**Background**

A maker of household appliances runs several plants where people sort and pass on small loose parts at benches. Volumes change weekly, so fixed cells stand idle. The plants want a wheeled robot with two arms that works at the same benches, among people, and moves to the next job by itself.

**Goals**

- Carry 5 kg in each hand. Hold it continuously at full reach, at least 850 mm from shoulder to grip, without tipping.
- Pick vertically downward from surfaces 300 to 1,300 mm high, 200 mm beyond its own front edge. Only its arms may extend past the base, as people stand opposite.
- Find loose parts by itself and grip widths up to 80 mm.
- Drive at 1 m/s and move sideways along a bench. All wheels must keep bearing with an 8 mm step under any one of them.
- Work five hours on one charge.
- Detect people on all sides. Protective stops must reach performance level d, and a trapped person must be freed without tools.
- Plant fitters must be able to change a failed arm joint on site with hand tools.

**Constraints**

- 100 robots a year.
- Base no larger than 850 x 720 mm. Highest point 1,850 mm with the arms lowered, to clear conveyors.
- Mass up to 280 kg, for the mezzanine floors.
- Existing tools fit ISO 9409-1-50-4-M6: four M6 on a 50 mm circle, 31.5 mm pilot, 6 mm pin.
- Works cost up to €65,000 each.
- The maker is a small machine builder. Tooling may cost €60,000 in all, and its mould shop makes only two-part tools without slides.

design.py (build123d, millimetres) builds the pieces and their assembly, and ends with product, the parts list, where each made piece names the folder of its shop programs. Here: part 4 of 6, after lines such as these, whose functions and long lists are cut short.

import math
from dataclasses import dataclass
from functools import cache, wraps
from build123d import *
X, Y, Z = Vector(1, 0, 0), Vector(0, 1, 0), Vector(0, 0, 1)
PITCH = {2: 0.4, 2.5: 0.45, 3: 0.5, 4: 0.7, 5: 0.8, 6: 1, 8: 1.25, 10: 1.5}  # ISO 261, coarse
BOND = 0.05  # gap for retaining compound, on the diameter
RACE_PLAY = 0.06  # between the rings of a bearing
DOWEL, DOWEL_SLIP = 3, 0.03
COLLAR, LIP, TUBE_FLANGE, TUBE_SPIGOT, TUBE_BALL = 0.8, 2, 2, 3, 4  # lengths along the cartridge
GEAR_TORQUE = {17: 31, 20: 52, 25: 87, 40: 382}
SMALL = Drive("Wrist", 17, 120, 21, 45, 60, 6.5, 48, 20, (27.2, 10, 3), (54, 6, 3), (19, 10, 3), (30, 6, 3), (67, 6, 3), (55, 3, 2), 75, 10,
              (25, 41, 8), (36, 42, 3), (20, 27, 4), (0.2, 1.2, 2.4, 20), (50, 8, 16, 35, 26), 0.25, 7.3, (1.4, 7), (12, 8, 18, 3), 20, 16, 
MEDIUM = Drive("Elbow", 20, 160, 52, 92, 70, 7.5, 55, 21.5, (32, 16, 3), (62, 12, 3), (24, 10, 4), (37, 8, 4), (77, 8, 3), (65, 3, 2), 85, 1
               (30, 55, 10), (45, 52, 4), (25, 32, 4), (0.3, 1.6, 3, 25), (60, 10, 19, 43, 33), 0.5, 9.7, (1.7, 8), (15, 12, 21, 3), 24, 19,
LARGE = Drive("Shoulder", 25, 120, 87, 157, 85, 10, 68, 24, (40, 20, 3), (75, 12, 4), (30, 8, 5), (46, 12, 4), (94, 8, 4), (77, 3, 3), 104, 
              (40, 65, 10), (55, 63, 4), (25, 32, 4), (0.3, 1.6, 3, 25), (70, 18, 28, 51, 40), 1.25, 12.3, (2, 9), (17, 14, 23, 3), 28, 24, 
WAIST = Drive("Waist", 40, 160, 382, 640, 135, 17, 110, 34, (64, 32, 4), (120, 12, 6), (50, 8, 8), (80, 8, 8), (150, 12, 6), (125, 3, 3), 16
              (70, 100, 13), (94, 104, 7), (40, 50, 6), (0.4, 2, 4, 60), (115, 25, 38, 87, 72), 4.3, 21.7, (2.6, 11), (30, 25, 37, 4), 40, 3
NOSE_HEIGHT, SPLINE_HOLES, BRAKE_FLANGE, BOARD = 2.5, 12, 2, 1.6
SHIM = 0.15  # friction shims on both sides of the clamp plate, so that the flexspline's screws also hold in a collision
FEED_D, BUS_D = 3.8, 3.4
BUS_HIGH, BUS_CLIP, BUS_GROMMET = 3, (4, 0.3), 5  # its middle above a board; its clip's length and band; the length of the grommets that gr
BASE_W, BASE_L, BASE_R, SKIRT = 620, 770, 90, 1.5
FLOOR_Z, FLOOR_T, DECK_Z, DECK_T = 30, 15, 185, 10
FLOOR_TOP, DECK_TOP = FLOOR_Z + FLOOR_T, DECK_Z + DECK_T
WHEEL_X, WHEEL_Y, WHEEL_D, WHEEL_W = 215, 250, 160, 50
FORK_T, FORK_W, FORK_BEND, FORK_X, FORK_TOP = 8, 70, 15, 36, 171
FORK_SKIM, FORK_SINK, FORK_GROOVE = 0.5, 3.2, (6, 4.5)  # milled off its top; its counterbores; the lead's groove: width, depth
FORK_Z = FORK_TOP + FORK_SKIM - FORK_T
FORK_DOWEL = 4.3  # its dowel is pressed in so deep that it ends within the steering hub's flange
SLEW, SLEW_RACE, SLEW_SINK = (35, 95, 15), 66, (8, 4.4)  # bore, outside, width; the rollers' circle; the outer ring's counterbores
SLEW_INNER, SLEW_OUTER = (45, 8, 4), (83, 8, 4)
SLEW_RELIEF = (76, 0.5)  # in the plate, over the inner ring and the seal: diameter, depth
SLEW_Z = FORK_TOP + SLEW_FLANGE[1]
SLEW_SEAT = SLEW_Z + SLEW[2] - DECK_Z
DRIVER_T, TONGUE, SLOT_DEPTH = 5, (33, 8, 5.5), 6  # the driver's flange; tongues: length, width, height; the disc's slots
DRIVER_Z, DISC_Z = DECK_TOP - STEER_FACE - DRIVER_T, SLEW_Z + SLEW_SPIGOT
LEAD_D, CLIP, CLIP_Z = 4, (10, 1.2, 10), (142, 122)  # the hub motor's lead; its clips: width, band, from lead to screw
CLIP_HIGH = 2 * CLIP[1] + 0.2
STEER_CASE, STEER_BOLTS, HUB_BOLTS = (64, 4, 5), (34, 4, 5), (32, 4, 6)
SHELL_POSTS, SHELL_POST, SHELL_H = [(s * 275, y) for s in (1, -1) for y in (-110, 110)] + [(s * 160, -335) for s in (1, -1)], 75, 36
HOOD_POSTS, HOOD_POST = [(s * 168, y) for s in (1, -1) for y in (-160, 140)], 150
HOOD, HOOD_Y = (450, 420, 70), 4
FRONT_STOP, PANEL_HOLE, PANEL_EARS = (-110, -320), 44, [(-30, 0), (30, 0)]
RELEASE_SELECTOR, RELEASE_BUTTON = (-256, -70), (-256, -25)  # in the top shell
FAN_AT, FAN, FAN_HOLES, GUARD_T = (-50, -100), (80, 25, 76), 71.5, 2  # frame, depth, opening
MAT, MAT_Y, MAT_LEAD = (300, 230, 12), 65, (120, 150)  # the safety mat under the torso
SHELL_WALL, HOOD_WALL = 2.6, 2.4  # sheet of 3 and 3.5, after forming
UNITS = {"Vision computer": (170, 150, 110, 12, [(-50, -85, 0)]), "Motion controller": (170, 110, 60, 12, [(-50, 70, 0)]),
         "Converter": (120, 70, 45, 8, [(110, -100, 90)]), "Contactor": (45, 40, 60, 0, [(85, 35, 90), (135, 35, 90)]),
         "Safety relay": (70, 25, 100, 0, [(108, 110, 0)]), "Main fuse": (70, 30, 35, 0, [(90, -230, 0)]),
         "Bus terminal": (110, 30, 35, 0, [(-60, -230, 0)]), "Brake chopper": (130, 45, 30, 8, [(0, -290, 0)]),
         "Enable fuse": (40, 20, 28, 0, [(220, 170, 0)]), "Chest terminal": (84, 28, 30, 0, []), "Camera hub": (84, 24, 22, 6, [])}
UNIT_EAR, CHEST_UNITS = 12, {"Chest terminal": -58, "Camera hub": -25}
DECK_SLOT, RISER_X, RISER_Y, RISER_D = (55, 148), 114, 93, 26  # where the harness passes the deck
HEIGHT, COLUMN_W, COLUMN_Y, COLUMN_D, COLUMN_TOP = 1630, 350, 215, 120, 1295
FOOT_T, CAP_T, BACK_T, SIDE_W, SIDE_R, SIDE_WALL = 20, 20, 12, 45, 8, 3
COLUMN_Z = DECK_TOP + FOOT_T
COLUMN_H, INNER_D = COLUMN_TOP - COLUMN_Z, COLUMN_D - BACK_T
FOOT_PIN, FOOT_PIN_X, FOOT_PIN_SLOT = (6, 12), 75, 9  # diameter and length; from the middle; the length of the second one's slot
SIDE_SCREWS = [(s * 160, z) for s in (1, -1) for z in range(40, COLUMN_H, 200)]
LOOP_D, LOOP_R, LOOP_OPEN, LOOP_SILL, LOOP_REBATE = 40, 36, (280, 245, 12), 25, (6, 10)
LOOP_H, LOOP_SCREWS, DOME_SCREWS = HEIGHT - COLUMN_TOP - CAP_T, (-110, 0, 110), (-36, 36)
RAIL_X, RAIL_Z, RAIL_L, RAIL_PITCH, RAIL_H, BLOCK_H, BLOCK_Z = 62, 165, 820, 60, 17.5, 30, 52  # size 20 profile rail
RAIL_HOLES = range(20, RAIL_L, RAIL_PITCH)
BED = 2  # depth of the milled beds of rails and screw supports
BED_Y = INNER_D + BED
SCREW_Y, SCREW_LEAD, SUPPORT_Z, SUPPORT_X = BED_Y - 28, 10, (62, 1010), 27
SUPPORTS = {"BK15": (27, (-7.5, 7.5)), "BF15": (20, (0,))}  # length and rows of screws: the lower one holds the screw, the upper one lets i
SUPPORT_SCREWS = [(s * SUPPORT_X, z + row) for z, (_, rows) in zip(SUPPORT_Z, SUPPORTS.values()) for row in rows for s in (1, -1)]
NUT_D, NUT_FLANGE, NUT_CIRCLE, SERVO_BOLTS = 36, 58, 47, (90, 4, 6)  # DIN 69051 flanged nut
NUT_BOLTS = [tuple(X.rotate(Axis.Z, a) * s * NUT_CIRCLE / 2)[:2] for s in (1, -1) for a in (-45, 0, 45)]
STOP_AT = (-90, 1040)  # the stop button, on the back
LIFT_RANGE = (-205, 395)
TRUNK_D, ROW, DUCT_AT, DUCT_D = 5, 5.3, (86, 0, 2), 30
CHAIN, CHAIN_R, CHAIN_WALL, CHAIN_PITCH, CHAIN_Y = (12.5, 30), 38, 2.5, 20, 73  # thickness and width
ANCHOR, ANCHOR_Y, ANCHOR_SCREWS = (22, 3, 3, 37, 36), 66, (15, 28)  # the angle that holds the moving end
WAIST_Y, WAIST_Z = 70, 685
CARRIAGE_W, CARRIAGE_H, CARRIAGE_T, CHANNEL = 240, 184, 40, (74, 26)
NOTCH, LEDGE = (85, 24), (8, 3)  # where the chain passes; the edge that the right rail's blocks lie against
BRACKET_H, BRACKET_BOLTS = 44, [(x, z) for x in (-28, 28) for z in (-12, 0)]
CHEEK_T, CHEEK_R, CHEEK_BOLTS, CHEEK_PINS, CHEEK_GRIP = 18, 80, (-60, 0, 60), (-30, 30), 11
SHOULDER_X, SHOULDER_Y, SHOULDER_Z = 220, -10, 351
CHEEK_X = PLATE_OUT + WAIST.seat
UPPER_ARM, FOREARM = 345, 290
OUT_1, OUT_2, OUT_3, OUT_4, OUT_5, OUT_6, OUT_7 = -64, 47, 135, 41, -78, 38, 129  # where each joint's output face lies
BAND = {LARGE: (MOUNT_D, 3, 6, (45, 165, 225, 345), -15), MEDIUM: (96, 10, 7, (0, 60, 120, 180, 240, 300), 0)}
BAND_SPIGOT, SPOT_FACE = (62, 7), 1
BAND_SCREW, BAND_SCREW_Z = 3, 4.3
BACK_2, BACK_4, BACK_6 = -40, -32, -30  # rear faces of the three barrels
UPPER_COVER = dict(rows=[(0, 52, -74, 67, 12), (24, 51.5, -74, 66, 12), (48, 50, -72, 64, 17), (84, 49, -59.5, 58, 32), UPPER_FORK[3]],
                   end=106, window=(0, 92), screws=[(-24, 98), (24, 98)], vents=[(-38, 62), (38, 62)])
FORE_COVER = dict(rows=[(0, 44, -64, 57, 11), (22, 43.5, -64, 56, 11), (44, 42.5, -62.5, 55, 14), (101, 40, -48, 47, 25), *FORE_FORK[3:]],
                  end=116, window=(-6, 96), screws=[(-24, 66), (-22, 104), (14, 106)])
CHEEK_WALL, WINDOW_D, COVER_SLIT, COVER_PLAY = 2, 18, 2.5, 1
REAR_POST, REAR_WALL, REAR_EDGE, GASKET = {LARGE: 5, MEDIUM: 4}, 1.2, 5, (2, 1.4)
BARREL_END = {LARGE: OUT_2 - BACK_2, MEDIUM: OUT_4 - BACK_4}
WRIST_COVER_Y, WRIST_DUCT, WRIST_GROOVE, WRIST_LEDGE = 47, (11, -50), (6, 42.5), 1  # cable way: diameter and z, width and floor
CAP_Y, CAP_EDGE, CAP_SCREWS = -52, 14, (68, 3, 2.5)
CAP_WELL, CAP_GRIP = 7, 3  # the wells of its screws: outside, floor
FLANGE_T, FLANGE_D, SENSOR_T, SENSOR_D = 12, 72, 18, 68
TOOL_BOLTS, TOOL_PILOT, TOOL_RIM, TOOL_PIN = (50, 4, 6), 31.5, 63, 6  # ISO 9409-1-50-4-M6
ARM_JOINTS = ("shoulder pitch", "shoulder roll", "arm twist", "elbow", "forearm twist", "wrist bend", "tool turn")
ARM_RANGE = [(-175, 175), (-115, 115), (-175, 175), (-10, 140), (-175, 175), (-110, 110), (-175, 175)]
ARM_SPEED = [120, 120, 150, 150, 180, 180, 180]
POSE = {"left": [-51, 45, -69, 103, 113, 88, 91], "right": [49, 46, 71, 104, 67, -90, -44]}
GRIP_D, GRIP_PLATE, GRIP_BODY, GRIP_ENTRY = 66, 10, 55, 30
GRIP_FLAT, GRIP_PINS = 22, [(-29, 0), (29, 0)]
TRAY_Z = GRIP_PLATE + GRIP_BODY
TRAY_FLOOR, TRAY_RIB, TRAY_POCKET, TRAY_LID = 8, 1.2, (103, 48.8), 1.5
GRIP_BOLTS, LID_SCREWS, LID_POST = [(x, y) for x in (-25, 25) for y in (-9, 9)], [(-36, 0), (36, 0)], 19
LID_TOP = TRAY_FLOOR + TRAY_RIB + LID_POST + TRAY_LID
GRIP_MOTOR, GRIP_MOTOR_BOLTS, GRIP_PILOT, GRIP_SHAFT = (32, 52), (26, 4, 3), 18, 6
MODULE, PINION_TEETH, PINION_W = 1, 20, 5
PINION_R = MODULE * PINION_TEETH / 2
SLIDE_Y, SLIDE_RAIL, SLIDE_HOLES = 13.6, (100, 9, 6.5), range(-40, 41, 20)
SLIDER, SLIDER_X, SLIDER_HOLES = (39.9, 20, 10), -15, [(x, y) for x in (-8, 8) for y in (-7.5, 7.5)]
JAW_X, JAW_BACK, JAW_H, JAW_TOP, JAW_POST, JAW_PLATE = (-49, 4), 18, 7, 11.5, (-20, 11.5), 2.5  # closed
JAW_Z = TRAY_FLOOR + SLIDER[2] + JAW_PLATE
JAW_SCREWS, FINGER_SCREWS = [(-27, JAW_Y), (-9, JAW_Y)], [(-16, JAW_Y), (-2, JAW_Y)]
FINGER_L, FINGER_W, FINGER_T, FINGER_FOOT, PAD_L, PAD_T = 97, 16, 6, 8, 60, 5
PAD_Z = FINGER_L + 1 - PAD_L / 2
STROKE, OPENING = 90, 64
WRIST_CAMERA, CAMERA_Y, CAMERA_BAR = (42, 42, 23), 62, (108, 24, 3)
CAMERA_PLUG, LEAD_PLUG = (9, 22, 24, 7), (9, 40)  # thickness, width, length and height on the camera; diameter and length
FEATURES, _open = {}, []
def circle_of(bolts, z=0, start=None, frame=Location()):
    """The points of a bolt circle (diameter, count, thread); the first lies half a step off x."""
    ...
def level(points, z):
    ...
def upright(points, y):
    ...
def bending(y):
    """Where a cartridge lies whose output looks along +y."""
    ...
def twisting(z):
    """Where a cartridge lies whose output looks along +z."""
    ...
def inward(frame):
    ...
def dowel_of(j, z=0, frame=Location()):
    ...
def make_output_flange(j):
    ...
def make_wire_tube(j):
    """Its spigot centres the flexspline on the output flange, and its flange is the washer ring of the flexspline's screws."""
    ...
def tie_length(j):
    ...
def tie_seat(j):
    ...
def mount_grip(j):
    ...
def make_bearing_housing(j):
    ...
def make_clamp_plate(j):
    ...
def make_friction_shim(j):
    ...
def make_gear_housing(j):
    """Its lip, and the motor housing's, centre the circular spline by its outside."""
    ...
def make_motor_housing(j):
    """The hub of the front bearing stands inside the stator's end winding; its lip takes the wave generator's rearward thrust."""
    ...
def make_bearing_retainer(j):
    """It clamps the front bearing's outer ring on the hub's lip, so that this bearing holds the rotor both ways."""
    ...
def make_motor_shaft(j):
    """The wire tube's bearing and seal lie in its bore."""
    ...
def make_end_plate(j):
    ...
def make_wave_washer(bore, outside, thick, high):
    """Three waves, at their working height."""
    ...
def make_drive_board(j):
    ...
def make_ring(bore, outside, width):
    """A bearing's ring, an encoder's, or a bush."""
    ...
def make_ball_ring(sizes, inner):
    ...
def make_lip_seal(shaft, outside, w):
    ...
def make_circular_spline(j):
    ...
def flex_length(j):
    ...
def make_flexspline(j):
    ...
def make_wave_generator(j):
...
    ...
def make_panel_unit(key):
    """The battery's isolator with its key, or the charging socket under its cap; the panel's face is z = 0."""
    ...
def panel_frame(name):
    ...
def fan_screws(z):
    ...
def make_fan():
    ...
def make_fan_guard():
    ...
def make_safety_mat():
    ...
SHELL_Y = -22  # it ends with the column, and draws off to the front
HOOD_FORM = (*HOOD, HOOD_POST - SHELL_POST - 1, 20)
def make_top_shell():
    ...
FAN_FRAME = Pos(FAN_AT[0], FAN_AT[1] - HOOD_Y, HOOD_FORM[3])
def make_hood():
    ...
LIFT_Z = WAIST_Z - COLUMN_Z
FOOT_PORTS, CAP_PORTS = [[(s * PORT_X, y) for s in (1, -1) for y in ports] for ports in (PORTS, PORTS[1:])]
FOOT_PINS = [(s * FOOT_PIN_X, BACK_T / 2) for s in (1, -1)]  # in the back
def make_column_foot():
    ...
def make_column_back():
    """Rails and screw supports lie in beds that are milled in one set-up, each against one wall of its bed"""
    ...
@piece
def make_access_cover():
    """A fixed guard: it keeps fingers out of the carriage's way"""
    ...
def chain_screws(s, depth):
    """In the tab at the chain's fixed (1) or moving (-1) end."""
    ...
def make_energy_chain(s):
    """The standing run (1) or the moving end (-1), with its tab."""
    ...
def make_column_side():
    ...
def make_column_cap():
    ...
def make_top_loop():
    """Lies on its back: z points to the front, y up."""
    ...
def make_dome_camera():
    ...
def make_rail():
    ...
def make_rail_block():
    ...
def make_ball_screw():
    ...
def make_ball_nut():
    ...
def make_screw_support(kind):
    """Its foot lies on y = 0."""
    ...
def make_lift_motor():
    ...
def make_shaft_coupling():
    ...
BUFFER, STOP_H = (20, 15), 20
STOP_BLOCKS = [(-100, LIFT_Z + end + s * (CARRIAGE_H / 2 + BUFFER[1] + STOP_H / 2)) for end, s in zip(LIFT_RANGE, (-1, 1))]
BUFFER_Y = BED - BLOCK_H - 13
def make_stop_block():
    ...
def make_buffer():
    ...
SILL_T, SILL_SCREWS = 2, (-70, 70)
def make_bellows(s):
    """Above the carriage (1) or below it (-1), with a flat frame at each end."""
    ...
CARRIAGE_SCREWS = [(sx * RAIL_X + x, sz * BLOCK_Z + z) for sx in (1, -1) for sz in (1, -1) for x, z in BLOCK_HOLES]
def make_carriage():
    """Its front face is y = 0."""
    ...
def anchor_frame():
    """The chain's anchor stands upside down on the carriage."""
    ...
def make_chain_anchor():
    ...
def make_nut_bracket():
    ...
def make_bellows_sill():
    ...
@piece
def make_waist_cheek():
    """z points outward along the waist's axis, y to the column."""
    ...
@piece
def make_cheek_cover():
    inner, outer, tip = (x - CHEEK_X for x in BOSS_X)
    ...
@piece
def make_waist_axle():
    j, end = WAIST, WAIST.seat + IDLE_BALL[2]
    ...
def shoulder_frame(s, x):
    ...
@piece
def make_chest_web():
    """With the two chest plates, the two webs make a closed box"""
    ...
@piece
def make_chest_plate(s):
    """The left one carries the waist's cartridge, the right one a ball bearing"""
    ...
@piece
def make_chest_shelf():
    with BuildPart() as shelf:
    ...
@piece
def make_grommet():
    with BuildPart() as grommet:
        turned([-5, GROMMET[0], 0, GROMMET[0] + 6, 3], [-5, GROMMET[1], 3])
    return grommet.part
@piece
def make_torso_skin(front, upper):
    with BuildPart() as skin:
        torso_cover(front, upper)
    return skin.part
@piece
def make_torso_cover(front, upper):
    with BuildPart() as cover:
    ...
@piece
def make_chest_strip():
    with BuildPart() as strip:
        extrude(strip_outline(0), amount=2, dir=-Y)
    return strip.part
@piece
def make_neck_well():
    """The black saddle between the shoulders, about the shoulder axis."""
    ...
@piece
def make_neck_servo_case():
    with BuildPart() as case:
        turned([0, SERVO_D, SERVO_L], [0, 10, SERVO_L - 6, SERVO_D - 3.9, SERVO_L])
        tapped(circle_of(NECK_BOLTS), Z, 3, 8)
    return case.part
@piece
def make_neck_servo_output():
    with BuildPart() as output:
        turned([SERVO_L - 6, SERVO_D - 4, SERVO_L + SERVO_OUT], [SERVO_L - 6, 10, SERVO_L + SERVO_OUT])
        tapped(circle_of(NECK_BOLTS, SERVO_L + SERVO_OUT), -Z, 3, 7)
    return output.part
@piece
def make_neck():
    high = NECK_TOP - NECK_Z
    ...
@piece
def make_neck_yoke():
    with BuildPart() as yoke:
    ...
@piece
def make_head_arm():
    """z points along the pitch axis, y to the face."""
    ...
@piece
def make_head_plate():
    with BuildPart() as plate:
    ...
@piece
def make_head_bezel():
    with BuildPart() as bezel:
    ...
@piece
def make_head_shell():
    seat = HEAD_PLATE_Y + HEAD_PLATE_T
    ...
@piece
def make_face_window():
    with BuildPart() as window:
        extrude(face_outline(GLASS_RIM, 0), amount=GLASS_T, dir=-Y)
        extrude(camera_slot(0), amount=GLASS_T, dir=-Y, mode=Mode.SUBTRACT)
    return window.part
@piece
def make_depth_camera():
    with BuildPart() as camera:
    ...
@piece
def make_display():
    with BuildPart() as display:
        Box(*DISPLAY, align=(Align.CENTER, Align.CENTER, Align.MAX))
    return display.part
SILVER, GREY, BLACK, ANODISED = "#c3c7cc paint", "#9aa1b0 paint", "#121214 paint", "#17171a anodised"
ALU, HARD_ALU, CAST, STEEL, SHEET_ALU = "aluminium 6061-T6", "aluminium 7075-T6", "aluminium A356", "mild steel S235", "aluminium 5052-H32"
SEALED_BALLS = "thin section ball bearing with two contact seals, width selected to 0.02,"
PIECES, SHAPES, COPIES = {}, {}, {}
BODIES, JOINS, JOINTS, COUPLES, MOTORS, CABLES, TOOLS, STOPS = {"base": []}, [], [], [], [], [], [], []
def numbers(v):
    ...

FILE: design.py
def made(name, material, finish, make, *sizes):
    PIECES[name] = {"folder": name.lower().replace(" ", "_"), "material": material, "finish": finish}
    SHAPES[name] = make(*sizes)
    return name


def bought(name, sold_as, material, finish, grams, make, *sizes, **words):
    SHAPES[name] = make(*sizes)
    threads = [{"male": f["kind"] == "stud", "d": f["d"], "pitch": PITCH.get(f["d"], 1), "from": numbers(f["at"]), "to": numbers(f["at"] + f["along"] * f["depth"])}
               for f in FEATURES[id(SHAPES[name])] if f["kind"] in ("tap", "stud")]
    PIECES[name] = {"bought": sold_as, "material": material, "finish": finish, "grams": grams or round(SHAPES[name].volume * 0.0075, 1), **({"threads": threads} if threads else {}), **words}
    return name


def standard(name, sold_as, shape):
    PIECES[name], SHAPES[name] = {"bought": sold_as}, shape
    return name


def dowel(d, length):
    return standard(f"Dowel {d}x{length}", f"ISO2338 {d}x{length}", make_pin(d, length))


def standoff(m, length, stud):
    return bought(f"Standoff M{m}x{length}", f"hexagon standoff M{m} x {length}, male and female", "steel", "nickel", 0, make_standoff, m, length, stud)


def bush(hole, bore, length):
    return bought(f"Cable bush {hole}x{length:g}", f"nylon sleeve {bore} x {hole} x {length:g}", "PA6", "black plastic", round(hole * length / 250, 1), make_ring, bore, hole - BOND, length)


def bus_grommet(b, hole, d, at, way, into):
    """It grips the bus where this enters a link, so that no plug takes the twist."""
    name = bought(f"Bus grommet {hole}", f"split strain relief grommet for a hole of {hole}, bore {d}", "rubber EPDM", "black rubber", round(hole * hole / 200, 1), make_ring, d, hole + 0.4, BUS_GROMMET)
    b.put(name, way, Plane(at, z_dir=way).location, travel=40, press=into)


def rings(name, kind, sizes, finish="bright steel"):
    """The inner and the outer ring of a bearing."""
    bore, outside, width = sizes
    race, sold_as = (bore + outside) / 2, f"{kind} {bore} x {outside} x {width}"
    shapes = [(make_ball_ring, sizes, True), (make_ball_ring, sizes, False)] if kind == SEALED_BALLS else [(make_ring, bore, race, width), (make_ring, race + RACE_PLAY, outside, width)]
    return [bought(f"{name} {part} ring", sold_as, "bearing steel", finish, 0, *shape) for part, shape in zip(("inner", "outer"), shapes)]


class Bench:
    """One group of the assembly: its steps, told in a frame of its own."""

    def __init__(self, name, frame, body):
        self.name, self.frame, self.body, self.steps = name, frame, body, []

    def go(self, frame, body):
        self.frame, self.body = frame, body

    def point(self, *p):
        return numbers((self.frame * Pos(*p)).position)

    def way(self, v):
        return numbers((self.frame * Pos(v)).position - self.frame.position)

    def copy(self, name, at=Location(), body=None, **joins):
        COPIES.setdefault(name, []).append(self.frame * at)
        copy = f"{name}-{len(COPIES[name])}"
        BODIES.setdefault(body or self.body, []).append(copy)
        JOINS.extend([copy, other, how] for how, other in joins.items())
        return copy

    def step(self, copies, way, travel):
        self.steps.append({"put": copies, "from": self.way(way), "travel": travel})
        return copies

    def put(self, name, way, at=Location(), body=None, travel=160, **joins):
        return self.step([self.copy(name, at, body, **joins)], way, travel)[0]

    def screw(self, points, along, m, length, kind="ISO4762", body=None, deep=0):
        size = f"{m}x{length}" if kind == "TAPPING" else f"M{m}x{length}"
        shape = make_flat_screw(m, length) if kind == "ISO10642" else make_screw(kind, m, length)
        name = standard({"ISO4762": "Cap screw", "ISO7380": "Button screw", "ISO10642": "Countersunk screw", "TAPPING": "Tapping screw"}[kind] + " " + size, f"{kind} {size}", shape)
        return self.step([self.copy(name, Plane(Vector(p), z_dir=-along).location, body) for p in points], -along, length + 22 + deep)

    def take(self, group, way, travel=160):
        self.steps += [{"group": group.name, "steps": group.steps}, {"put": ["@" + group.name], "from": self.way(way), "travel": travel}]

    def joint(self, name, on, moves, axis, span=None, at=(0, 0, 0), kind="hinge"):
        JOINTS.append({"name": name, "type": kind, "on": on, "moves": moves, "at": self.point(*at), "axis": self.way(axis), **({"range": list(span)} if span else {})})

    def run(self, *points, body=None):
        """Points along a cable's way."""
        return [(body or self.body, Vector(self.point(*p))) for p in points]


def motor(joint, by, rated, peak, speed, brake=True):
    MOTORS.append({"joint": joint, "by": by, "rated": rated, "peak": peak, "speed": speed, "brake": brake})


def cartridge(j, joint, frame, fixed, output, sense, angle, capped=False):
    """Builds one joint's cartridge. sense: 1 if the output turns about the cartridge's +z as the joint's angle grows; angle: how far it has.
    capped: it carries a rear cap, and the bus doesn't pass its wire tube."""
    n, spin, turn = j.name, joint + " rotor", Rot(0, 0, angle)
    reducer = f"strain wave reducer, high-torque cup component set {j.gear}, {j.ratio} to 1, {GEAR_TORQUE[j.gear]} N m, wave generator bored {j.ball[0]}, boss drilled for {j.flex[1]} screws"
    torque_motor = f"frameless torque motor {j.motor[0]} x {j.motor[1]}, bore {j.motor[4]}, {j.torque} N m, 48 V, with winding thermistor"
    brake = f"spring-applied brake {j.brake[1]} N m, 48 V, slim, bore {j.journal}"
    encoder = f"dual magnetic encoder {j.ring}, absolute 19 bit"

    front = Bench(joint + " gear", frame, fixed)
    housing = front.put(made(f"{n} bearing housing", ALU, SILVER, make_bearing_housing, j), Z)
    inner, outer = rings(f"{n} crossed roller", "crossed roller bearing, preloaded, width selected to 0.02,", j.roller)
    inner, _ = front.step([front.copy(inner, Pos(0, 0, j.z_roller), output), front.copy(outer, Pos(0, 0, j.z_roller), press=housing)], Z, 40)
    front.put(bought(f"{n} lip seal", "shaft seal {} x {} x {}".format(*j.seal), "rubber NBR", "black rubber", j.gear / 5, make_lip_seal, *j.seal), -Z, Pos(0, 0, 0.5), press=housing)
    flange = front.put(made(f"{n} output flange", HARD_ALU, "aluminium", make_output_flange, j), -Z, turn, output, press=inner)
    front.put(dowel(DOWEL, 6), -Z, turn * Pos(dowel_of(j, -3)[0]), output, press=flange)
    front.put(bush(j.tube[1] + 2, j.tube[1], NOSE_HEIGHT + 2), -Z, Pos(0, 0, -NOSE_HEIGHT), output, glue=flange)
    front.put(made(f"{n} gear housing", ALU, "aluminium", make_gear_housing, j), Z)
    shim = bought(f"{n} friction shim", f"diamond-coated friction shim {SHIM} thick, {j.flex[1]} holes on {j.flex[0]}", "steel", "grey steel", 0, make_friction_shim, j)
    front.put(shim, Z, turn * Pos(0, 0, j.z_clamp), output)
    front.put(made(f"{n} clamp plate", HARD_ALU, "aluminium", make_clamp_plate, j), Z, turn, output)
    front.put(shim, Z, turn * Pos(0, 0, j.z_cup - SHIM), output)
    cup = front.put(bought(f"{n} flexspline", reducer, "alloy steel", "bright steel", 0.15 * j.grams[0], make_flexspline, j), Z, turn, output)
    tube = front.put(made(f"{n} wire tube", HARD_ALU, "#55554f anodised", make_wire_tube, j), Z, turn, output)
    front.screw(circle_of(j.flex, j.z_boss + TUBE_FLANGE, frame=turn), -Z, j.flex[2], flex_length(j), body=output)
    front.put(bought(f"{n} circular spline", reducer, "cast iron", "grey steel", 0.47 * j.grams[0], make_circular_spline, j), Z)

    rotor = Bench(spin, frame, spin)
    shaft = rotor.put(made(f"{n} motor shaft", "alloy steel 42CrMo4", "blackened steel", make_motor_shaft, j), Z)
    magnets = rotor.put(bought(f"{n} rotor", torque_motor, "steel with neodymium magnets", "nickel", j.grams[2], make_ring, j.motor[4], j.motor[3] - 1.2, j.motor[1] + 2), -Z, Pos(0, 0, j.z_stack - 1), glue=shaft)
    balls, (locating, floating) = rings(f"{n} ball bearing", SEALED_BALLS, j.ball), (Pos(0, 0, z) for z in j.z_balls)
    rotor.step([rotor.copy(balls[0], floating, press=shaft), rotor.copy(balls[1], floating, fixed)], Z, 60)
    at, seal = Pos(0, 0, j.z_collar - TUBE_BALL), (j.tube[0], *j.tube[2:])
    inner, outer = rings(f"{n} tube bearing", SEALED_BALLS, (*seal[:2], TUBE_BALL))
    rotor.step([rotor.copy(inner, at, output), rotor.copy(outer, at, press=shaft)], -Z, 70)
    rotor.put(bought(f"{n} tube seal", "shaft seal {} x {} x {}".format(*seal), "rubber NBR", "black rubber", j.gear / 10, make_lip_seal, *seal), -Z, twisting(j.z_spline + seal[2]), travel=20, press=shaft)

    b = Bench(joint + " cartridge", frame, fixed)
    can = b.put(made(f"{n} motor housing", ALU, "aluminium", make_motor_housing, j), Z)
    stator = b.put(bought(f"{n} stator", torque_motor, "silicon steel and copper", "copper", j.grams[1], make_stator, j), Z, glue=can)
    b.step([b.copy(balls[0], locating, spin, press=shaft), b.copy(balls[1], locating)], -Z, 30)
    like = MEDIUM if j.ball == MEDIUM.ball else j  # shoulder and elbow share bearing and retainer
    b.put(made(f"Bearing retainer {j.ball[1]}", "stainless steel 304", "steel", make_bearing_retainer, like), -Z, Pos(0, 0, j.z_motor), travel=30)
    b.screw(circle_of(j.retainer_screws, j.z_motor), Z, j.retainer_screws[2], 6, "ISO10642")
    b.take(rotor, Z)
    sizes = (j.ball[1] - 3.4, j.ball[1] - 0.4, *j.spring[:2])
    washer = "wave spring washer {:g} x {:g} x {:g}, at {:g} high {} N, free height {:g}".format(*sizes, j.spring[3], j.spring[2])
    b.put(bought(f"{n} wave washer", washer, "spring steel", "bright steel", 0, make_wave_washer, *sizes, flexible=True), Z, Pos(0, 0, j.z_spring), travel=40)
    b.put(made(f"{n} end plate", ALU, "aluminium", make_end_plate, j), Z)
    b.step([b.copy(bought(f"{n} brake body", brake, "steel", "zinc steel", 0.85 * j.grams[3], make_brake_body, j)),
            b.copy(bought(f"{n} brake disc", brake, "steel with linings", "black", 0.15 * j.grams[3], make_brake_disc, j), body=spin, glue=shaft)], Z, 60)
    post = standoff(j.posts[2], round(j.z_board - j.z_brake - BRAKE_FLANGE), 3.5 + 2 * j.posts[2])
    b.step([b.copy(post, Pos(p)) for p in circle_of(j.posts, j.z_brake + BRAKE_FLANGE, 30)], Z, 40)
    wave = b.put(bought(f"{n} wave generator", reducer, "bearing steel", "bright steel", 0.38 * j.grams[0], make_wave_generator, j), -Z, body=spin, glue=shaft)
    b.put(bought(f"{n} motor encoder ring", encoder + ", motor ring", "steel", "black", 0, make_ring, j.journal, j.ring, 2), Z, Pos(0, 0, j.z_rings), spin, glue=shaft)
    b.take(front, -Z, 180)
    b.screw(circle_of(j.tie, tie_seat(j), 0), Z, j.tie[2], tie_length(j))
    b.put(bought(f"{n} output encoder ring", encoder + ", output ring", "steel", "black", 0, make_ring, j.tube[0] - 1, j.ring, 2), Z, Pos(0, 0, j.z_reader), output, glue=tube)
    card = Bench(joint + " board", frame * Pos(0, 0, j.z_board), fixed)
    board = card.put(made(f"{n} drive board", "FR4", "green", make_drive_board, j), Z)
    card.put(bought("Encoder read head", "two-track magnetic encoder read head, BiSS-C, 3.3 V", "epoxy", "black plastic", 1, make_encoder_head), -Z, Rot(0, 0, 270) * Pos(j.ring / 2 + 0.4, 0, 0), solder=board)
    if j is not WAIST and not capped:
        card.put(bought("Bus clip", "self-adhesive wire clip for bundles of 3.4 to 4", "PA6", "white plastic", 0.1, make_bus_clip), Z, Pos(j.clip, 0, BOARD), travel=20, glue=board)
    b.take(card, Z)
    heads = circle_of(j.posts, j.z_board + BOARD, 30)
    if capped:
        b.step([b.copy(standoff(j.posts[2], REAR_POST[j], 6), Pos(p)) for p in heads], Z, 30)
    else:
        b.screw(heads, -Z, j.posts[2], 6)
        b.put(bush(j.tube[1], j.tube[1] - 1, 6), Z, Pos(0, 0, j.z_board + BOARD - 5.7), output, 20, glue=tube)

    b.joint(spin, fixed, spin, Z)
    COUPLES.append({"follows": spin, "drive": joint, "ratio": -sense * j.ratio, "between": [wave, cup], "unit": True})
    b.by, b.size, b.output, b.turned = [stator, magnets], j, output, frame * turn
    return b


def fit(bench, unit):
    """Pushes a cartridge into its link and screws it down."""
    j, was = unit.size, (bench.frame, bench.body)
    bench.go(unit.frame, unit.body)
    bench.take(unit, -Z, j.z_board + 20)
    bench.screw(circle_of(j.mount, j.seat - mount_grip(j)), Z, j.mount[2], {SMALL: 12, MEDIUM: 14, LARGE: 14, WAIST: 20}[j])
    bench.go(*was)


def shut(bench, unit):
    """Shuts the rear of a barrel."""
    j = unit.size
    bench.go(unit.frame, unit.body)
    group = Bench(unit.name + " cap", unit.frame, unit.body)
    cap = group.put(made(f"{j.name} rear cap", "PA12", "black plastic", make_rear_cap, j), Z)
    group.put(made(f"{j.name} cap gasket", "foam", "black rubber", make_rear_gasket, j), -Z, Pos(0, 0, BARREL_END[j] + GASKET[1] - GASKET[0]), travel=20, glue=cap)
    bench.take(group, Z, 50)
    bench.screw(circle_of(j.posts, rear_top(j), 30), -Z, j.posts[2], j.posts[2] + 2, "ISO10642")


def couple_to(bench, unit, grip, length, deep=0):
    """Screws the driven piece to a cartridge's output."""
    j, was = unit.size, (bench.frame, bench.body)
    bench.go(unit.turned, unit.output)
    bench.screw(circle_of(j.out, -grip, 0), Z, j.out[2], length, deep=deep)
    bench.go(*was)


def band(bench, unit):
    """Puts a coupling ring into the link on the bench."""
    j, was = unit.size, (bench.frame, bench.body)
    group = Bench(unit.name + " ring", unit.turned, unit.output)
    ring = group.put(made(f"{j.name} coupling ring", ALU, SILVER, make_coupling_ring, j), Z)
    pins(group, [band_pin(j)], -Z, ring)
    if j is LARGE:
        bus_grommet(group, j.nose, FEED_D, (0, 0, -NOSE_HEIGHT - 0.5), -Z, ring)
    bench.go(unit.turned, unit.output)
    bench.take(group, Z, 40)
    for at, along in band_screws(j, BAND_SPIGOT[0] / 2 + band_grip(j)):
        bench.screw([at], along, BAND_SCREW, round(band_grip(j)) + 6)
    bench.go(*was)


def clamp_band(bench, unit):
    grip = BAND[unit.size][2] - band_top(unit.size)
    couple_to(bench, unit, grip, grip + 6, 90 if unit.size is LARGE else 30)


def gripper_lead(side):
    """From the gripper's motor to the force sensor, as it hangs: the points before its connector, the connector, the points after."""
    entry, sensor = GRIP_PLATE + GRIP_ENTRY, 4.5 - SENSOR_T
    start = [(GRIP_MOTOR[0] / 2, 0, entry), (GRIP_D / 2, 0, entry), (GRIP_D / 2 + 8, 0, entry)]
    if side == "left":
        return [*start, (62, -5, entry + 3)], Plane((66, -36, entry + 24), z_dir=(-2, -7, 6)).location, [(40, -68, entry + 42), (0, -62, entry + 25), (-52, -35, 30), (-58, -6, sensor + 10), (-42, 0, sensor), (-SENSOR_D / 2, 0, sensor)]
    return start, Plane((72, 0, entry - 12), z_dir=(2, 0, -1)).location, [(112, 0, 8), (88, 0, sensor + 2), (42, 0, sensor), (SENSOR_D / 2, 0, sensor)]


def pins(b, points, way, into):
    """Small dowels, pressed half their length into a face that looks along way."""
    b.step([b.copy(dowel(DOWEL, 6), Plane(Vector(p) - way * 3, z_dir=way).location, press=into) for p in points], way, 20)


def gripper(b, side):
    hand, root = b.body, b.frame
    foot = Bench(side + " gripper plate", root, hand)
    plate = foot.put(made("Gripper plate", ALU, ANODISED, make_gripper_plate), Z)
    pins(foot, [sensor_pin(0)], -Z, plate)
    pins(foot, level(GRIP_PINS, GRIP_PLATE), Z, plate)
    b.take(foot, Z)
    b.screw(circle_of(TOOL_BOLTS, GRIP_PLATE - 6.4), -Z, 6, 12)
    b.put(made("Gripper body", ALU, ANODISED, make_gripper_body), Z, Pos(0, 0, GRIP_PLATE))
    g = Bench(side + " gripper", root * Pos(0, 0, TRAY_Z), hand)
    tray = g.put(made("Gripper tray", ALU, ANODISED, make_gripper_tray), Z)
    pins(g, level(GRIP_PINS, 0), -Z, tray)
    servo, turning = "brushless servo gear motor 32 x 52 with encoder, brake and driver, 48 V 30 W, 2.25 N m", side + " pinion"
    by = g.step([g.copy(bought("Gripper motor", servo, "steel", "black", 210, make_gripper_motor)),
                 g.copy(bought("Gripper motor shaft", servo, "steel", "steel", 0, make_gripper_motor_shaft), body=turning)], -Z, 50)
    g.screw(circle_of(GRIP_MOTOR_BOLTS, 4.5), -Z, 3, 10)
    b.take(g, Z)
    b.go(g.frame, hand)
    b.screw(level(GRIP_BOLTS, 3), -Z, 4, 65)
    guide, bodies, jaws = "profile rail and carriage miniature 9, long, 100 long, 2.55 kN", [f"{side} finger", f"{side} other finger"], []
    places = [Rot(0, 0, a) * Pos(OPENING / 2, 0, JAW_Z) for a in (0, 180)]
    for at, body, s in zip(places, bodies, (1, -1)):
        rail = Pos(0, s * SLIDE_Y, TRAY_FLOOR)
        b.put(bought("Jaw rail", guide, "stainless steel", "bright steel", 38, make_jaw_rail), Z, rail, travel=40)
        b.screw(moved(rail, [(x, 0, 3) for x in SLIDE_HOLES]), -Z, 3, 8)
        b.put(bought("Jaw carriage", guide, "stainless steel", "steel", 26, make_jaw_carriage), X * s, rail * Pos(s * (OPENING / 2 + SLIDER_X), 0, 0), body, 60)
        rack = Bench(body + " jaw", b.frame * at, body)
        jaws.append(rack.put(made("Gripper jaw", "brass C360", "black nickel", make_gripper_jaw), Z))
        rack.put(made("Jaw plate", "stainless steel 304", "steel", make_jaw_plate), -Z)
        rack.screw(level(JAW_SCREWS, -JAW_PLATE), Z, 3, 8, "ISO10642")
        b.take(rack, Z, 40)
        b.screw(moved(at * Pos(SLIDER_X, SLIDE_Y), level(SLIDER_HOLES, 0)), -Z, 3, 5, "ISO7380", body)
        b.joint(body, hand, body, X * s, (-OPENING / 2, (STROKE - OPENING) / 2), (0, s * SLIDE_Y, TRAY_FLOOR + 4), "slide")
    pinion = b.put(made("Gripper pinion", "alloy steel 42CrMo4", "blackened steel", make_gripper_pinion), Z, Pos(0, 0, JAW_Z + JAW_H - PINION_W), turning, 30, glue=by[1])
    b.step([b.copy(standoff(3, LID_POST, 5), Pos(x, y, TRAY_FLOOR + TRAY_RIB)) for x, y in LID_SCREWS], Z, 40)
    b.put(made("Gripper lid", ALU, ANODISED, make_gripper_lid), Z)
    b.screw(level(LID_SCREWS, LID_TOP), -Z, 3, 5, "ISO7380")
    for at, body in zip(places, bodies):
        at *= Pos(0, 0, JAW_TOP)
        finger = b.put(made("Gripper finger", HARD_ALU, ANODISED, make_gripper_finger), Z, at, body)
        b.screw(moved(at, level(FINGER_SCREWS, FINGER_FOOT)), -Z, 3, FINGER_FOOT + 6, body=body)
        b.put(made("Finger pad", "rubber NBR", "#b9b09c rubber", make_finger_pad), -at.x_axis.direction, at * Plane.YZ.location * Pos(0, PAD_Z), body, 20, glue=finger)
    b.joint(turning, hand, turning, Z)
    COUPLES.append({"follows": turning, "drive": bodies[0], "ratio": -math.degrees(1 / PINION_R), "between": [pinion, jaws[0]]})
    COUPLES.append({"follows": bodies[1], "drive": turning, "ratio": -math.radians(PINION_R), "between": [jaws[1], pinion]})
    motor(bodies[0], by, 210, 300, 50)  # both racks together: about 100 N at each finger
    TOOLS.append({"on": tray, "at": b.point(0, 0, JAW_Z + JAW_TOP + PAD_Z), "payload_kg": 5})  # between the pads' centres
    b.go(root, hand)
    b.put(bought("Lead connector", "M8 cable plug and socket, six poles, metal", "brass", "nickel", 14, make_lead_connector), X, gripper_lead(side)[1], travel=20)

def arm(b, side, s):
    q = POSE[side]
    link = ["torso"] + [f"{side} {n}" for n in ("shoulder", "upper arm fork", "upper arm", "forearm", "wrist bracket", "wrist", "hand")]
    name = [None] + [f"{side} {n}" for n in ARM_JOINTS]
    f = [WAIST_AT * shoulder_frame(s, SHOULDER_X)]
    for k, reach in enumerate((0, 0, UPPER_ARM, 0, FOREARM, 0, OUT_7)):
        f.append(f[-1] * Pos(0, 0, reach) * (Rot(0, q[k], 0) if k % 2 else Rot(0, 0, q[k])))
    seats = [(LARGE, twisting(OUT_1)), (LARGE, bending(OUT_2)), (MEDIUM, Pos(0, 0, OUT_3 - UPPER_ARM)), (MEDIUM, bending(OUT_4)),
             (SMALL, twisting(FOREARM + OUT_5)), (SMALL, bending(OUT_6)), (SMALL, twisting(OUT_7))]
    u = [None]
    for k, (j, seat) in enumerate(seats, 1):
        fixed, output = (k, k - 1) if k in (3, 6) else (k - 1, k)
        sense = 1 if k == 6 else -1
        u.append(cartridge(j, name[k], f[fixed] * seat, link[fixed], link[output], sense, sense * q[k - 1] + (BAND[j][4] if k in (1, 3) else 0), k in (2, 4)))
        b.go(f[k], link[k])
        at = (f[k].inverse() * u[k].frame).position
        b.joint(name[k], link[k - 1], link[k], Z if k % 2 else Y, [end - q[k - 1] for end in ARM_RANGE[k - 1]], at)
        motor(name[k], u[k].by, j.rated, j.peak, ARM_SPEED[k - 1])

    fit(b, u[1])
    shoulder = Bench(link[1], f[1], link[1])
    housing = shoulder.put(made("Shoulder housing", CAST, SILVER, make_shoulder_housing), Z)
    band(shoulder, u[1])
    b.go(f[1], link[1])
    b.take(shoulder, Z)
    clamp_band(b, u[1])
    b.put(made("Barrel blanking ring", "PA12", SILVER, make_barrel_blanking_ring), Z, travel=30, glue=housing)
    fork = Bench(link[2], f[2], link[2])
    casting = fork.put(made("Upper arm fork", CAST, SILVER, make_upper_arm_fork), Z)
    band(fork, u[3])
    upper = Bench(link[3], f[3], link[3])
    upper.put(made("Elbow housing", CAST, SILVER, make_elbow_housing), Z)
    fit(upper, u[3])
    upper.take(fork, -Z, 60)
    clamp_band(upper, u[3])
    upper.go(f[2], link[2])
    upper.put(made("Fork blanking ring", "PA12", SILVER, make_fork_blanking_ring), -Z, travel=20, glue=casting)
    for k, cover, make_cover, sizes, back in ((2, "Shoulder cover", make_shoulder_cover, UPPER_COVER, BACK_2), (4, "Elbow cover", make_elbow_cover, FORE_COVER, BACK_4)):
        fit(b, u[k])
        shut(b, u[k])
        b.go(f[k], link[k])
        if k == 2:
            b.take(upper, Y)
        else:
            casting = b.put(made("Forearm fork", CAST, SILVER, make_forearm_fork), Y)
        couple_to(b, u[k], fork_grip(u[k].size), fork_grip(u[k].size) + 6)
        bus_grommet(b, WINDOW_D, BUS_D, upright([sizes["window"]], back + BUS_GROMMET - 1.5)[0], -Y, casting)
        b.put(made(cover, "PA12", SILVER, make_cover), -Y, travel=60)
        b.screw(upright(sizes["screws"], back - 6), Y, 3, 10)
    fit(b, u[5])
    b.go(f[5], link[5])
    bracket = b.put(made("Wrist bracket", CAST, SILVER, make_wrist_bracket), Z)
    couple_to(b, u[5], 7.5, 12)
    bus_grommet(b, WRIST_DUCT[0], BUS_D, (0, 14, WRIST_DUCT[1]), Y, bracket)
    wrist = Bench(link[6], f[6], link[6])
    wrist.put(made("Wrist housing", CAST, SILVER, make_wrist_housing), Z)
    fit(wrist, u[6])
    fit(wrist, u[7])
    wrist.put(made("Wrist cap", "PA12", SILVER, make_wrist_cap), -Y, bending(BACK_6))
    wrist.screw(circle_of(CAP_SCREWS, CAP_GRIP, 30, bending(BACK_6)), Y, CAP_SCREWS[2], 8)
    b.take(wrist, -Y, 100)
    couple_to(b, u[6], 7.5, 12)
    b.put(made("Wrist cover", "PA12", SILVER, make_wrist_cover), Y, travel=30, glue=bracket)
    b.go(f[7], link[7])
    flange = b.put(made("Tool flange", HARD_ALU, "aluminium", make_tool_flange), Z)
    couple_to(b, u[7], 3.5, 8)
    bus_grommet(b, SMALL.nose, BUS_D, (0, 0, NOSE_HEIGHT + 0.5), Z, flange)
    b.go(f[7] * Pos(0, 0, FLANGE_T), link[7])
    b.put(dowel(TOOL_PIN, 12), Z, Pos(circle_of((TOOL_BOLTS[0], 1), -6, 45)[0]), press=flange)
    b.put(made("Camera bracket", SHEET_ALU, ANODISED, make_camera_bracket), Z)
    at, eye = Pos(0, CAMERA_Y, CAMERA_BAR[2]) * Rot(0, 0, 90 - 90 * s), "stereo depth camera 42 x 42 x 23 with its lead's locking plug, USB 5 V 2 W"
    b.step([b.copy(bought("Wrist camera", eye, "aluminium", "aluminium", 56, make_wrist_camera), at),
            b.copy(bought("Wrist camera window", eye, "glass", "black plastic", 4, make_wrist_camera_face), at * Pos(0, 0, WRIST_CAMERA[2] - 1)),
            b.copy(bought("Wrist camera plug", eye, "PVC", "black plastic", 6, make_camera_plug), at * Pos(-WRIST_CAMERA[0] / 2, 0, CAMERA_PLUG[3]) * Rot(0, -90, 0))], Z, 40)
    b.screw(level(CAMERA_SCREWS, 0), Z, 3, 6)
    b.go(b.frame * Pos(0, 0, CAMERA_BAR[2]), link[7])
    b.put(bought("Force sensor", "six-axis force and torque sensor 68 x 18, 300 N, 30 N m", "aluminium", "aluminium", 170, make_force_sensor), Z)
    b.screw(circle_of(TOOL_BOLTS, SENSOR_T - 8, 0), -Z, 6, 20)
    b.go(b.frame * Pos(0, 0, SENSOR_T), link[7])
    gripper(b, side)
    return u, [Bench(n, at, n) for n, at in zip(link, f[:7] + [b.frame])]


WAIST_AT, COLUMN_AT = Pos(0, WAIST_Y, WAIST_Z), Pos(0, COLUMN_Y, COLUMN_Z)


def operator(b, name, sold_as, finish, kind, at, panel):
    out = inward(at)
    b.put(bought(name, sold_as, "PA6", finish, 60, make_operator, kind), out, at, travel=60)
    b.put(bought("Operator nut", "panel nut M22 x 1", "PA6", "black plastic", 3, make_operator_nut), -out, at * Pos(0, 0, -panel), travel=48)


def mount(b, name, sold_as, grams, at):
    b.put(bought(name, sold_as, "aluminium" if UNITS[name][3] else "PA6", "dark grey paint", grams, make_unit, name), -X if name in CHEST_UNITS else Z, at)
    b.screw(moved(Pos(0, 0, 2) * at, unit_ears(name)), -Z, 4, 10, "ISO7380")


def stop_button(b, at, panel):
    operator(b, "Emergency stop", "emergency stop button 22 mm, twist release, 2 NC", "red plastic", "mushroom", at, panel)


def column():
    b = Bench("column", COLUMN_AT * Pos(0, INNER_D, 0), "base")
    back = b.put(made("Column back", ALU, BLACK, make_column_back), Y)
    b.step([b.copy(dowel(*FOOT_PIN), Pos(p), press=back) for p in level(FOOT_PINS, -FOOT_PIN[1] / 2)], -Z, 20)
    guide = "profile rail 20 with blocks"
    for s in (1, -1):
        b.step([b.copy(bought("Lift rail", guide, "steel", "bright steel", 1810, make_rail), Pos(s * RAIL_X, BED, RAIL_Z))], -Y, 60)
        b.screw([(s * RAIL_X, BED + 8.5 - RAIL_H, RAIL_Z + z) for z in RAIL_HOLES], Y, 5, 18)
        for z in (-BLOCK_Z, BLOCK_Z):
            b.put(bought("Rail block", guide, "steel", "steel", 300, make_rail_block), Z, Pos(s * RAIL_X, BED, LIFT_Z + z), "carriage", 720)
    stop_button(b, Plane((STOP_AT[0], BACK_T, STOP_AT[1]), z_dir=Y).location, 4)

    g = Bench("lift screw", COLUMN_AT * Pos(0, SCREW_Y, 0), "lift screw")
    spindle = f"ball screw 20 x {SCREW_LEAD}, 1000 long"
    screw, nut = g.step([g.copy(bought("Ball screw", spindle, "steel", "bright steel", 0, make_ball_screw)),
                         g.copy(bought("Ball nut", spindle, "steel", "steel", 0, make_ball_nut), Pos(0, 0, LIFT_Z - BRACKET_H / 2), "carriage")], Z, 10)
    g.put(made("Nut bracket", ALU, "aluminium", make_nut_bracket), Z, Pos(0, 0, LIFT_Z), "carriage", 600)
    g.screw(level(NUT_BOLTS, LIFT_Z - BRACKET_H / 2 - 10), Z, 6, 20, body="carriage")
    for z, way, kind, name, bearing in zip(SUPPORT_Z, (-Z, Z), SUPPORTS, ("Fixed support", "Floating support"), ("paired angular contact bearings", "ball bearing")):
        support, long = f"bearing support unit {kind}, {bearing}", SUPPORTS[kind][0]
        g.step([g.copy(bought(name, support, "steel", "blackened steel", 0, make_screw_support, kind), Pos(0, BED_Y - SCREW_Y, z), "base"),
                g.copy(bought(name + " inner ring", support, "bearing steel", "bright steel", 0, make_ring, 15, 24, long), Pos(0, 0, z - long / 2), press=screw)], way, 70)
    coupling = g.put(bought("Shaft coupling", "clamp jaw coupling 40 x 52, bores 19 and 12", "aluminium", "aluminium", 150, make_shaft_coupling), -Z, clamp=screw)
    b.take(g, -Y)
    b.screw(upright(SUPPORT_SCREWS, BED - 30), Y, 6, 40)
    front = Pos(0, BED - BLOCK_H - CARRIAGE_T, LIFT_Z)
    slide = Bench("carriage", b.frame, "carriage")
    carriage = slide.put(made("Carriage", ALU, ANODISED, make_carriage), -Y, front)
    slide.put(bush(DUCT_D, DUCT_D - 3, CARRIAGE_T - NOTCH[1]), -Y, front * Plane(DUCT_AT, z_dir=Y).location, glue=carriage)
    slide.step([slide.copy(dowel(6, 12), front * Plane((CHEEK_X + CHEEK_T / 2, -6, z), z_dir=Y).location, press=carriage) for z in CHEEK_PINS], -Y, 20)
    b.take(slide, -Y)
    b.screw(moved(front, upright(CARRIAGE_SCREWS, 26)), Y, 5, 20, body="carriage")
    b.screw(moved(front, upright(BRACKET_BOLTS, 0)), Y, 6, 25, body="carriage")
    b.sills = []
    for (x, z), end, s in zip(STOP_BLOCKS, LIFT_RANGE, (-1, 1)):
        at = Pos(x, 0, z) * Rot(0, 90 + 90 * s, 0)
        b.put(made("Stop block", ALU, "aluminium", make_stop_block), -Y, at)
        b.screw([(x + k * 12, -30, z) for k in (1, -1)], Y, 6, 40)
        buffer = b.put(bought("Buffer", "rubber buffer 20 x 15, M6", "rubber", "black rubber", 12, make_buffer), Z * -s, at * Pos(0, BUFFER_Y, STOP_H / 2), travel=30)
        STOPS.append({"joint": "lift", "at": end, "between": [carriage, buffer]})
        at = front * Rot(0, 90 - 90 * s, 0) * Pos(0, 0, CARRIAGE_H / 2)
        b.sills.append(b.put(made("Bellows sill", SHEET_ALU, ANODISED, make_bellows_sill), -Y, at, "carriage"))
        b.screw(moved(at, [(v, 7, SILL_T) for v in SILL_SCREWS]), Z * -s, 4, 10, "ISO7380", "carriage")

    b.go(COLUMN_AT, "base")
    for at in (Location(), Pos(0, 0, COLUMN_H) * Rot(0, 180, 0)):
        b.put(made("Column side", "aluminium 6063-T6", BLACK, make_column_side), -Y, at)
    b.screw(upright(SIDE_SCREWS, COLUMN_D - 6.4), -Y, 6, 16)
    chain = f"energy chain {CHAIN[0]} x {CHAIN[1]}, radius {CHAIN_R}"
    b.put(bought("Energy chain", chain + ", 1000 long, with fixed end bracket", "PA6", "black plastic", 200, make_energy_chain, 1), -Z, travel=COLUMN_H)
    b.screw(chain_screws(1, CHAIN_WALL), X, 4, 10, "ISO7380")
    end = Bench("chain anchor", COLUMN_AT, "carriage")
    end.put(made("Chain anchor", STEEL, "zinc steel", make_chain_anchor), Z, anchor_frame())
    end.put(bought("Chain end bracket", "moving end bracket with strain relief for " + chain, "PA6", "black plastic", 4, make_energy_chain, -1), X, travel=50)
    end.screw(chain_screws(-1, CHAIN_WALL), -X, 4, 6, "ISO7380")
    b.take(end, Z, COLUMN_H)
    b.screw(moved(anchor_frame(), [(x, 0, 0) for x in ANCHOR_SCREWS]), -Z, 4, 10, "ISO7380", "carriage")
    foot = b.put(made("Column foot", ALU, ANODISED, make_column_foot), -Z)
    b.screw(level(FOOT_PORTS, 9 - FOOT_T), Z, 8, 25)
    b.step([b.copy(bush(RISER_D, RISER_D - 3, FOOT_T + DECK_T), Pos(s * RISER_X, RISER_Y, -FOOT_T - DECK_T), glue=foot) for s in (1, -1)], -Z, 40)
    servo, at = "servo motor 80 mm, 48 V 750 W, 2.4 N m, with brake 3 N m, absolute encoder, driver and safe torque off", Pos(0, SCREW_Y, -FOOT_T)
    by = b.step([b.copy(bought("Lift motor", servo, "aluminium", "black", 3200, make_lift_motor), at),
                 b.copy(bought("Lift motor shaft", servo, "steel", "steel", 0, make_pin, 19, 65), at * Pos(0, 0, -30), "lift screw", clamp=coupling)], -Z, 60)
    b.screw(circle_of(SERVO_BOLTS, -8, frame=at), Z, 6, 20)
    top = Bench("top loop", COLUMN_AT * Pos(0, 0, COLUMN_H), "base")
    top.put(made("Top loop", ALU, BLACK, make_top_loop), Z, Pos(0, LOOP_D, CAP_T) * Rot(90, 0, 0))
    top.put(bought("Dome camera", "wide-angle dome camera, 24 V 4 W", "ABS", "black plastic", 140, make_dome_camera), -Y, Pos(0, LOOP_D - 15, CAP_T + LOOP_SILL + LOOP_OPEN[1]))
    top.screw([(x, LOOP_D - 15, CAP_T + LOOP_H - 12) for x in DOME_SCREWS], -Z, 5, 40)
    cap = top.put(made("Column cap", ALU, BLACK, make_column_cap), -Z)
    top.screw([(x, LOOP_D / 2, 9) for x in LOOP_SCREWS], Z, 8, 25)
    b.take(top, Z)
    b.screw(level(CAP_PORTS, COLUMN_H + CAP_T - 9), -Z, 8, 25)
    for name, s, z, end, sill in (("Lower bellows", -1, 0, foot, b.sills[0]), ("Upper bellows", 1, LIFT_Z + CARRIAGE_H / 2 + SILL_T, cap, b.sills[1])):
        cloth = b.put(bought(name, f"pleated way cover 256 wide with self-adhesive end frames, {name.split()[0].lower()}", "fabric", "#2a2a2a plastic", 350, make_bellows, s), -Y, Pos(0, 0, z), glue=end)
        JOINS.append([cloth, sill, "glue"])
    b.joint("lift", "base", "carriage", Z, LIFT_RANGE, (RAIL_X, INNER_D - 10, LIFT_Z), "slide")
    g.joint("lift screw", "base", "lift screw", Z, at=(0, 0, SUPPORT_Z[0]))
    COUPLES.append({"follows": "lift screw", "drive": "lift", "ratio": -360 / SCREW_LEAD, "between": [screw, nut], "unit": True})
    motor("lift", by, 1350, 3000, 150)
    return b


def wheel_frame(corner):
    x, y = WHEELS[corner]
    return Pos(x, y, 0) * Rot(0, 0, 0 if x > 0 else 180)


def carrier(corner):
    return "rocker" if WHEELS[corner][1] < 0 else "base"


def wheel_unit(deck, corner):
    steering = "hollow rotary actuator 76 x 60 with absolute encoder, driver and safe torque off, 48 V 100 W, 20 N m"
    hub = "geared hub servo motor 160 x 50 with polyurethane tyre, brake, encoder, driver and safe torque off, 48 V 250 W, 15 N m"
    bearing = "crossed roller bearing RU66 with mounting holes and two seals, preloaded, {} x {} x {}".format(*SLEW)
    fork, wheel, on = corner + " fork", corner + " wheel", carrier(corner)
    deck.go(wheel_frame(corner), fork)
    by = deck.step([deck.copy(bought("Steering actuator", steering, "aluminium", "black", 850, make_steering_case), Pos(0, 0, DECK_TOP), on),
                    deck.copy(bought("Steering actuator output", steering, "steel", "steel", 0, make_steering_output), Pos(0, 0, DECK_TOP))], Z, 40)
    deck.screw(circle_of(STEER_CASE, DECK_Z + SLEW_SEAT + SLEW_RELIEF[1]), Z, 5, 16, "ISO10642", on)
    g = Bench(corner + " coupling driver", deck.frame * Pos(0, 0, DRIVER_Z), fork)
    pins(g, [(STEER_BOLTS[0] / 2, 0, DRIVER_T)], Z, g.put(made("Coupling driver", "alloy steel 42CrMo4", "blackened steel", make_coupling_driver), Z))
    deck.take(g, -Z, 40)
    deck.screw(circle_of(STEER_BOLTS, DRIVER_Z), Z, 5, 12, "ISO10642")
    deck.step([deck.copy(bought("Steering bearing inner ring", bearing, "bearing steel", "bright steel", 0, make_steering_inner_ring), Pos(0, 0, SLEW_Z)),
               deck.copy(bought("Steering bearing outer ring", bearing, "bearing steel", "bright steel", 0, make_steering_outer_ring), Pos(0, 0, SLEW_Z), on)], -Z, 40)
    deck.screw(circle_of(SLEW_OUTER, SLEW_Z + SLEW_SINK[1]), Z, 4, 16, body=on)
    deck.joint(corner + " steering", on, fork, Z, (-120, 120), (0, 0, SLEW_Z + SLEW[2] / 2))
    motor(corner + " steering", by, 20, 50, 180, False)
    deck.put(made("Coupling disc", "bronze CuAl10", "bronze", make_coupling_disc), -Z, Pos(0, 0, DISC_Z), travel=40)  # its slots are packed with lithium grease
    deck.put(made("Steering hub", "alloy steel 42CrMo4", "blackened steel", make_steering_hub), -Z, Pos(0, 0, FORK_TOP), travel=40)
    g = Bench(fork, deck.frame, fork)
    angle = g.put(made("Wheel fork", "structural steel S355", "zinc steel", make_wheel_fork), -Z, Pos(-FORK_X, 0, FORK_Z))
    g.put(dowel(DOWEL, 6), Z, Pos(SLEW_INNER[0] / 2, 0, FORK_TOP - FORK_DOWEL), travel=20, press=angle)
    clip = bought("Cable clip", "nylon P-clip 4 mm, 10 wide, M4, black", "PA6", "black plastic", 0.6, make_cable_clip)
    g.step([g.copy(clip, Plane((-FORK_X - FORK_T, 0, z), x_dir=Y, z_dir=-X).location) for z in CLIP_Z], -X, 20)
    g.screw([(-FORK_X - FORK_T - CLIP_HIGH, CLIP[2], z) for z in CLIP_Z], X, 4, 10, "ISO7380")
    deck.take(g, -Z)
    deck.screw(circle_of(SLEW_INNER, FORK_Z + FORK_SINK), Z, 4, 16)
    at = Pos(0, 0, WHEEL_D / 2) * Rot(0, 90, 0)
    by = deck.step([deck.copy(bought("Hub motor stator", hub, "steel", "aluminium", 2100, make_hub_stator), at),
                    deck.copy(bought("Hub motor wheel", hub, "aluminium with a polyurethane tread", "black plastic", 1400, make_hub_wheel), at, wheel)], X, 30)
    deck.screw(circle_of(HUB_BOLTS, -FORK_X - FORK_T, frame=at), X, 6, 20)
    deck.joint(wheel, fork, wheel, X * math.copysign(1, WHEELS[corner][0]), at=(0, 0, WHEEL_D / 2))
    motor(wheel, by, 15, 40, 860)


def deck_covers(b):
    """The top shell with its switches, and the hood with its fan and mat."""
    shell = Bench("top shell", b.frame * Pos(0, SHELL_Y, SHELL_POST + SHELL_WALL - SHELL_H), "base")
    shell.put(made("Top shell", "ABS", GREY, make_top_shell), Z)
    stop_button(shell, Pos(FRONT_STOP[0], FRONT_STOP[1] - SHELL_Y, SHELL_H), SHELL_WALL)
    for name, sold_as, finish, kind, (x, y) in (("Brake release selector", "rotary coding switch 22 mm, 24 positions", "black plastic", "knob", RELEASE_SELECTOR),
                                                ("Brake release button", "recessed push button 22 mm, spring return, 2 NO", "yellow plastic", "button", RELEASE_BUTTON)):
        operator(shell, name, sold_as, finish, kind, Pos(x, y - SHELL_Y, SHELL_H), SHELL_WALL)
    for name, sold_as, finish, grams in (("Isolator", "lockable battery isolator switch 60 V 150 A, panel mount", "red plastic", 170),
                                         ("Charging socket", "touch-proof charging socket 60 V 40 A with pilot contact and cap, panel mount", "black plastic", 90)):
        shell.put(bought(name, sold_as, "PA6", finish, grams, make_panel_unit, name == "Isolator"), Z, panel_frame(name), travel=50)
        shell.screw(moved(panel_frame(name), level(PANEL_EARS, -SHELL_WALL)), Z, 4, 10, "ISO7380")
    hood = Bench("hood", b.frame * Pos(0, HOOD_Y, HOOD_POST + HOOD_WALL - HOOD_FORM[3]), "base")
    top = hood.put(made("Hood", "ABS", "black plastic", make_hood), Z)
    hood.put(bought("Fan", "axial fan 80 x 80 x 25, 24 V 2 W, 64 m3/h, with M4 inserts", "PBT", "black plastic", 74, make_fan), -Z, FAN_FRAME * Pos(0, 0, -HOOD_WALL))
    hood.put(bought("Fan guard", "finger guard for an 80 mm fan", "PA6", "black plastic", 7, make_fan_guard), Z, FAN_FRAME)
    hood.screw(moved(FAN_FRAME, fan_screws(GUARD_T)), -Z, 4, 10, "ISO7380")
    hood.put(bought("Safety mat", "self-adhesive pressure-sensitive safety mat 300 x 230 x 12, two channels", "foam rubber", "black rubber", 350, make_safety_mat), Z, Pos(0, MAT_Y - HOOD_Y, HOOD_FORM[3]), glue=top)
    for posts, high, wall, group in ((SHELL_POSTS, SHELL_POST, SHELL_WALL, shell), (HOOD_POSTS, HOOD_POST, HOOD_WALL, hood)):
        b.step([b.copy(standoff(5, high, 8), Pos(x, y)) for x, y in posts], Z, 200)
        b.steps += [{"group": group.name, "steps": group.steps}, {"put": ["@" + group.name], "path": [[0, 0, 90], [0, -BASE_L, 0]]}]
        b.screw(level(posts, high + wall), -Z, 5, 10, "ISO7380")
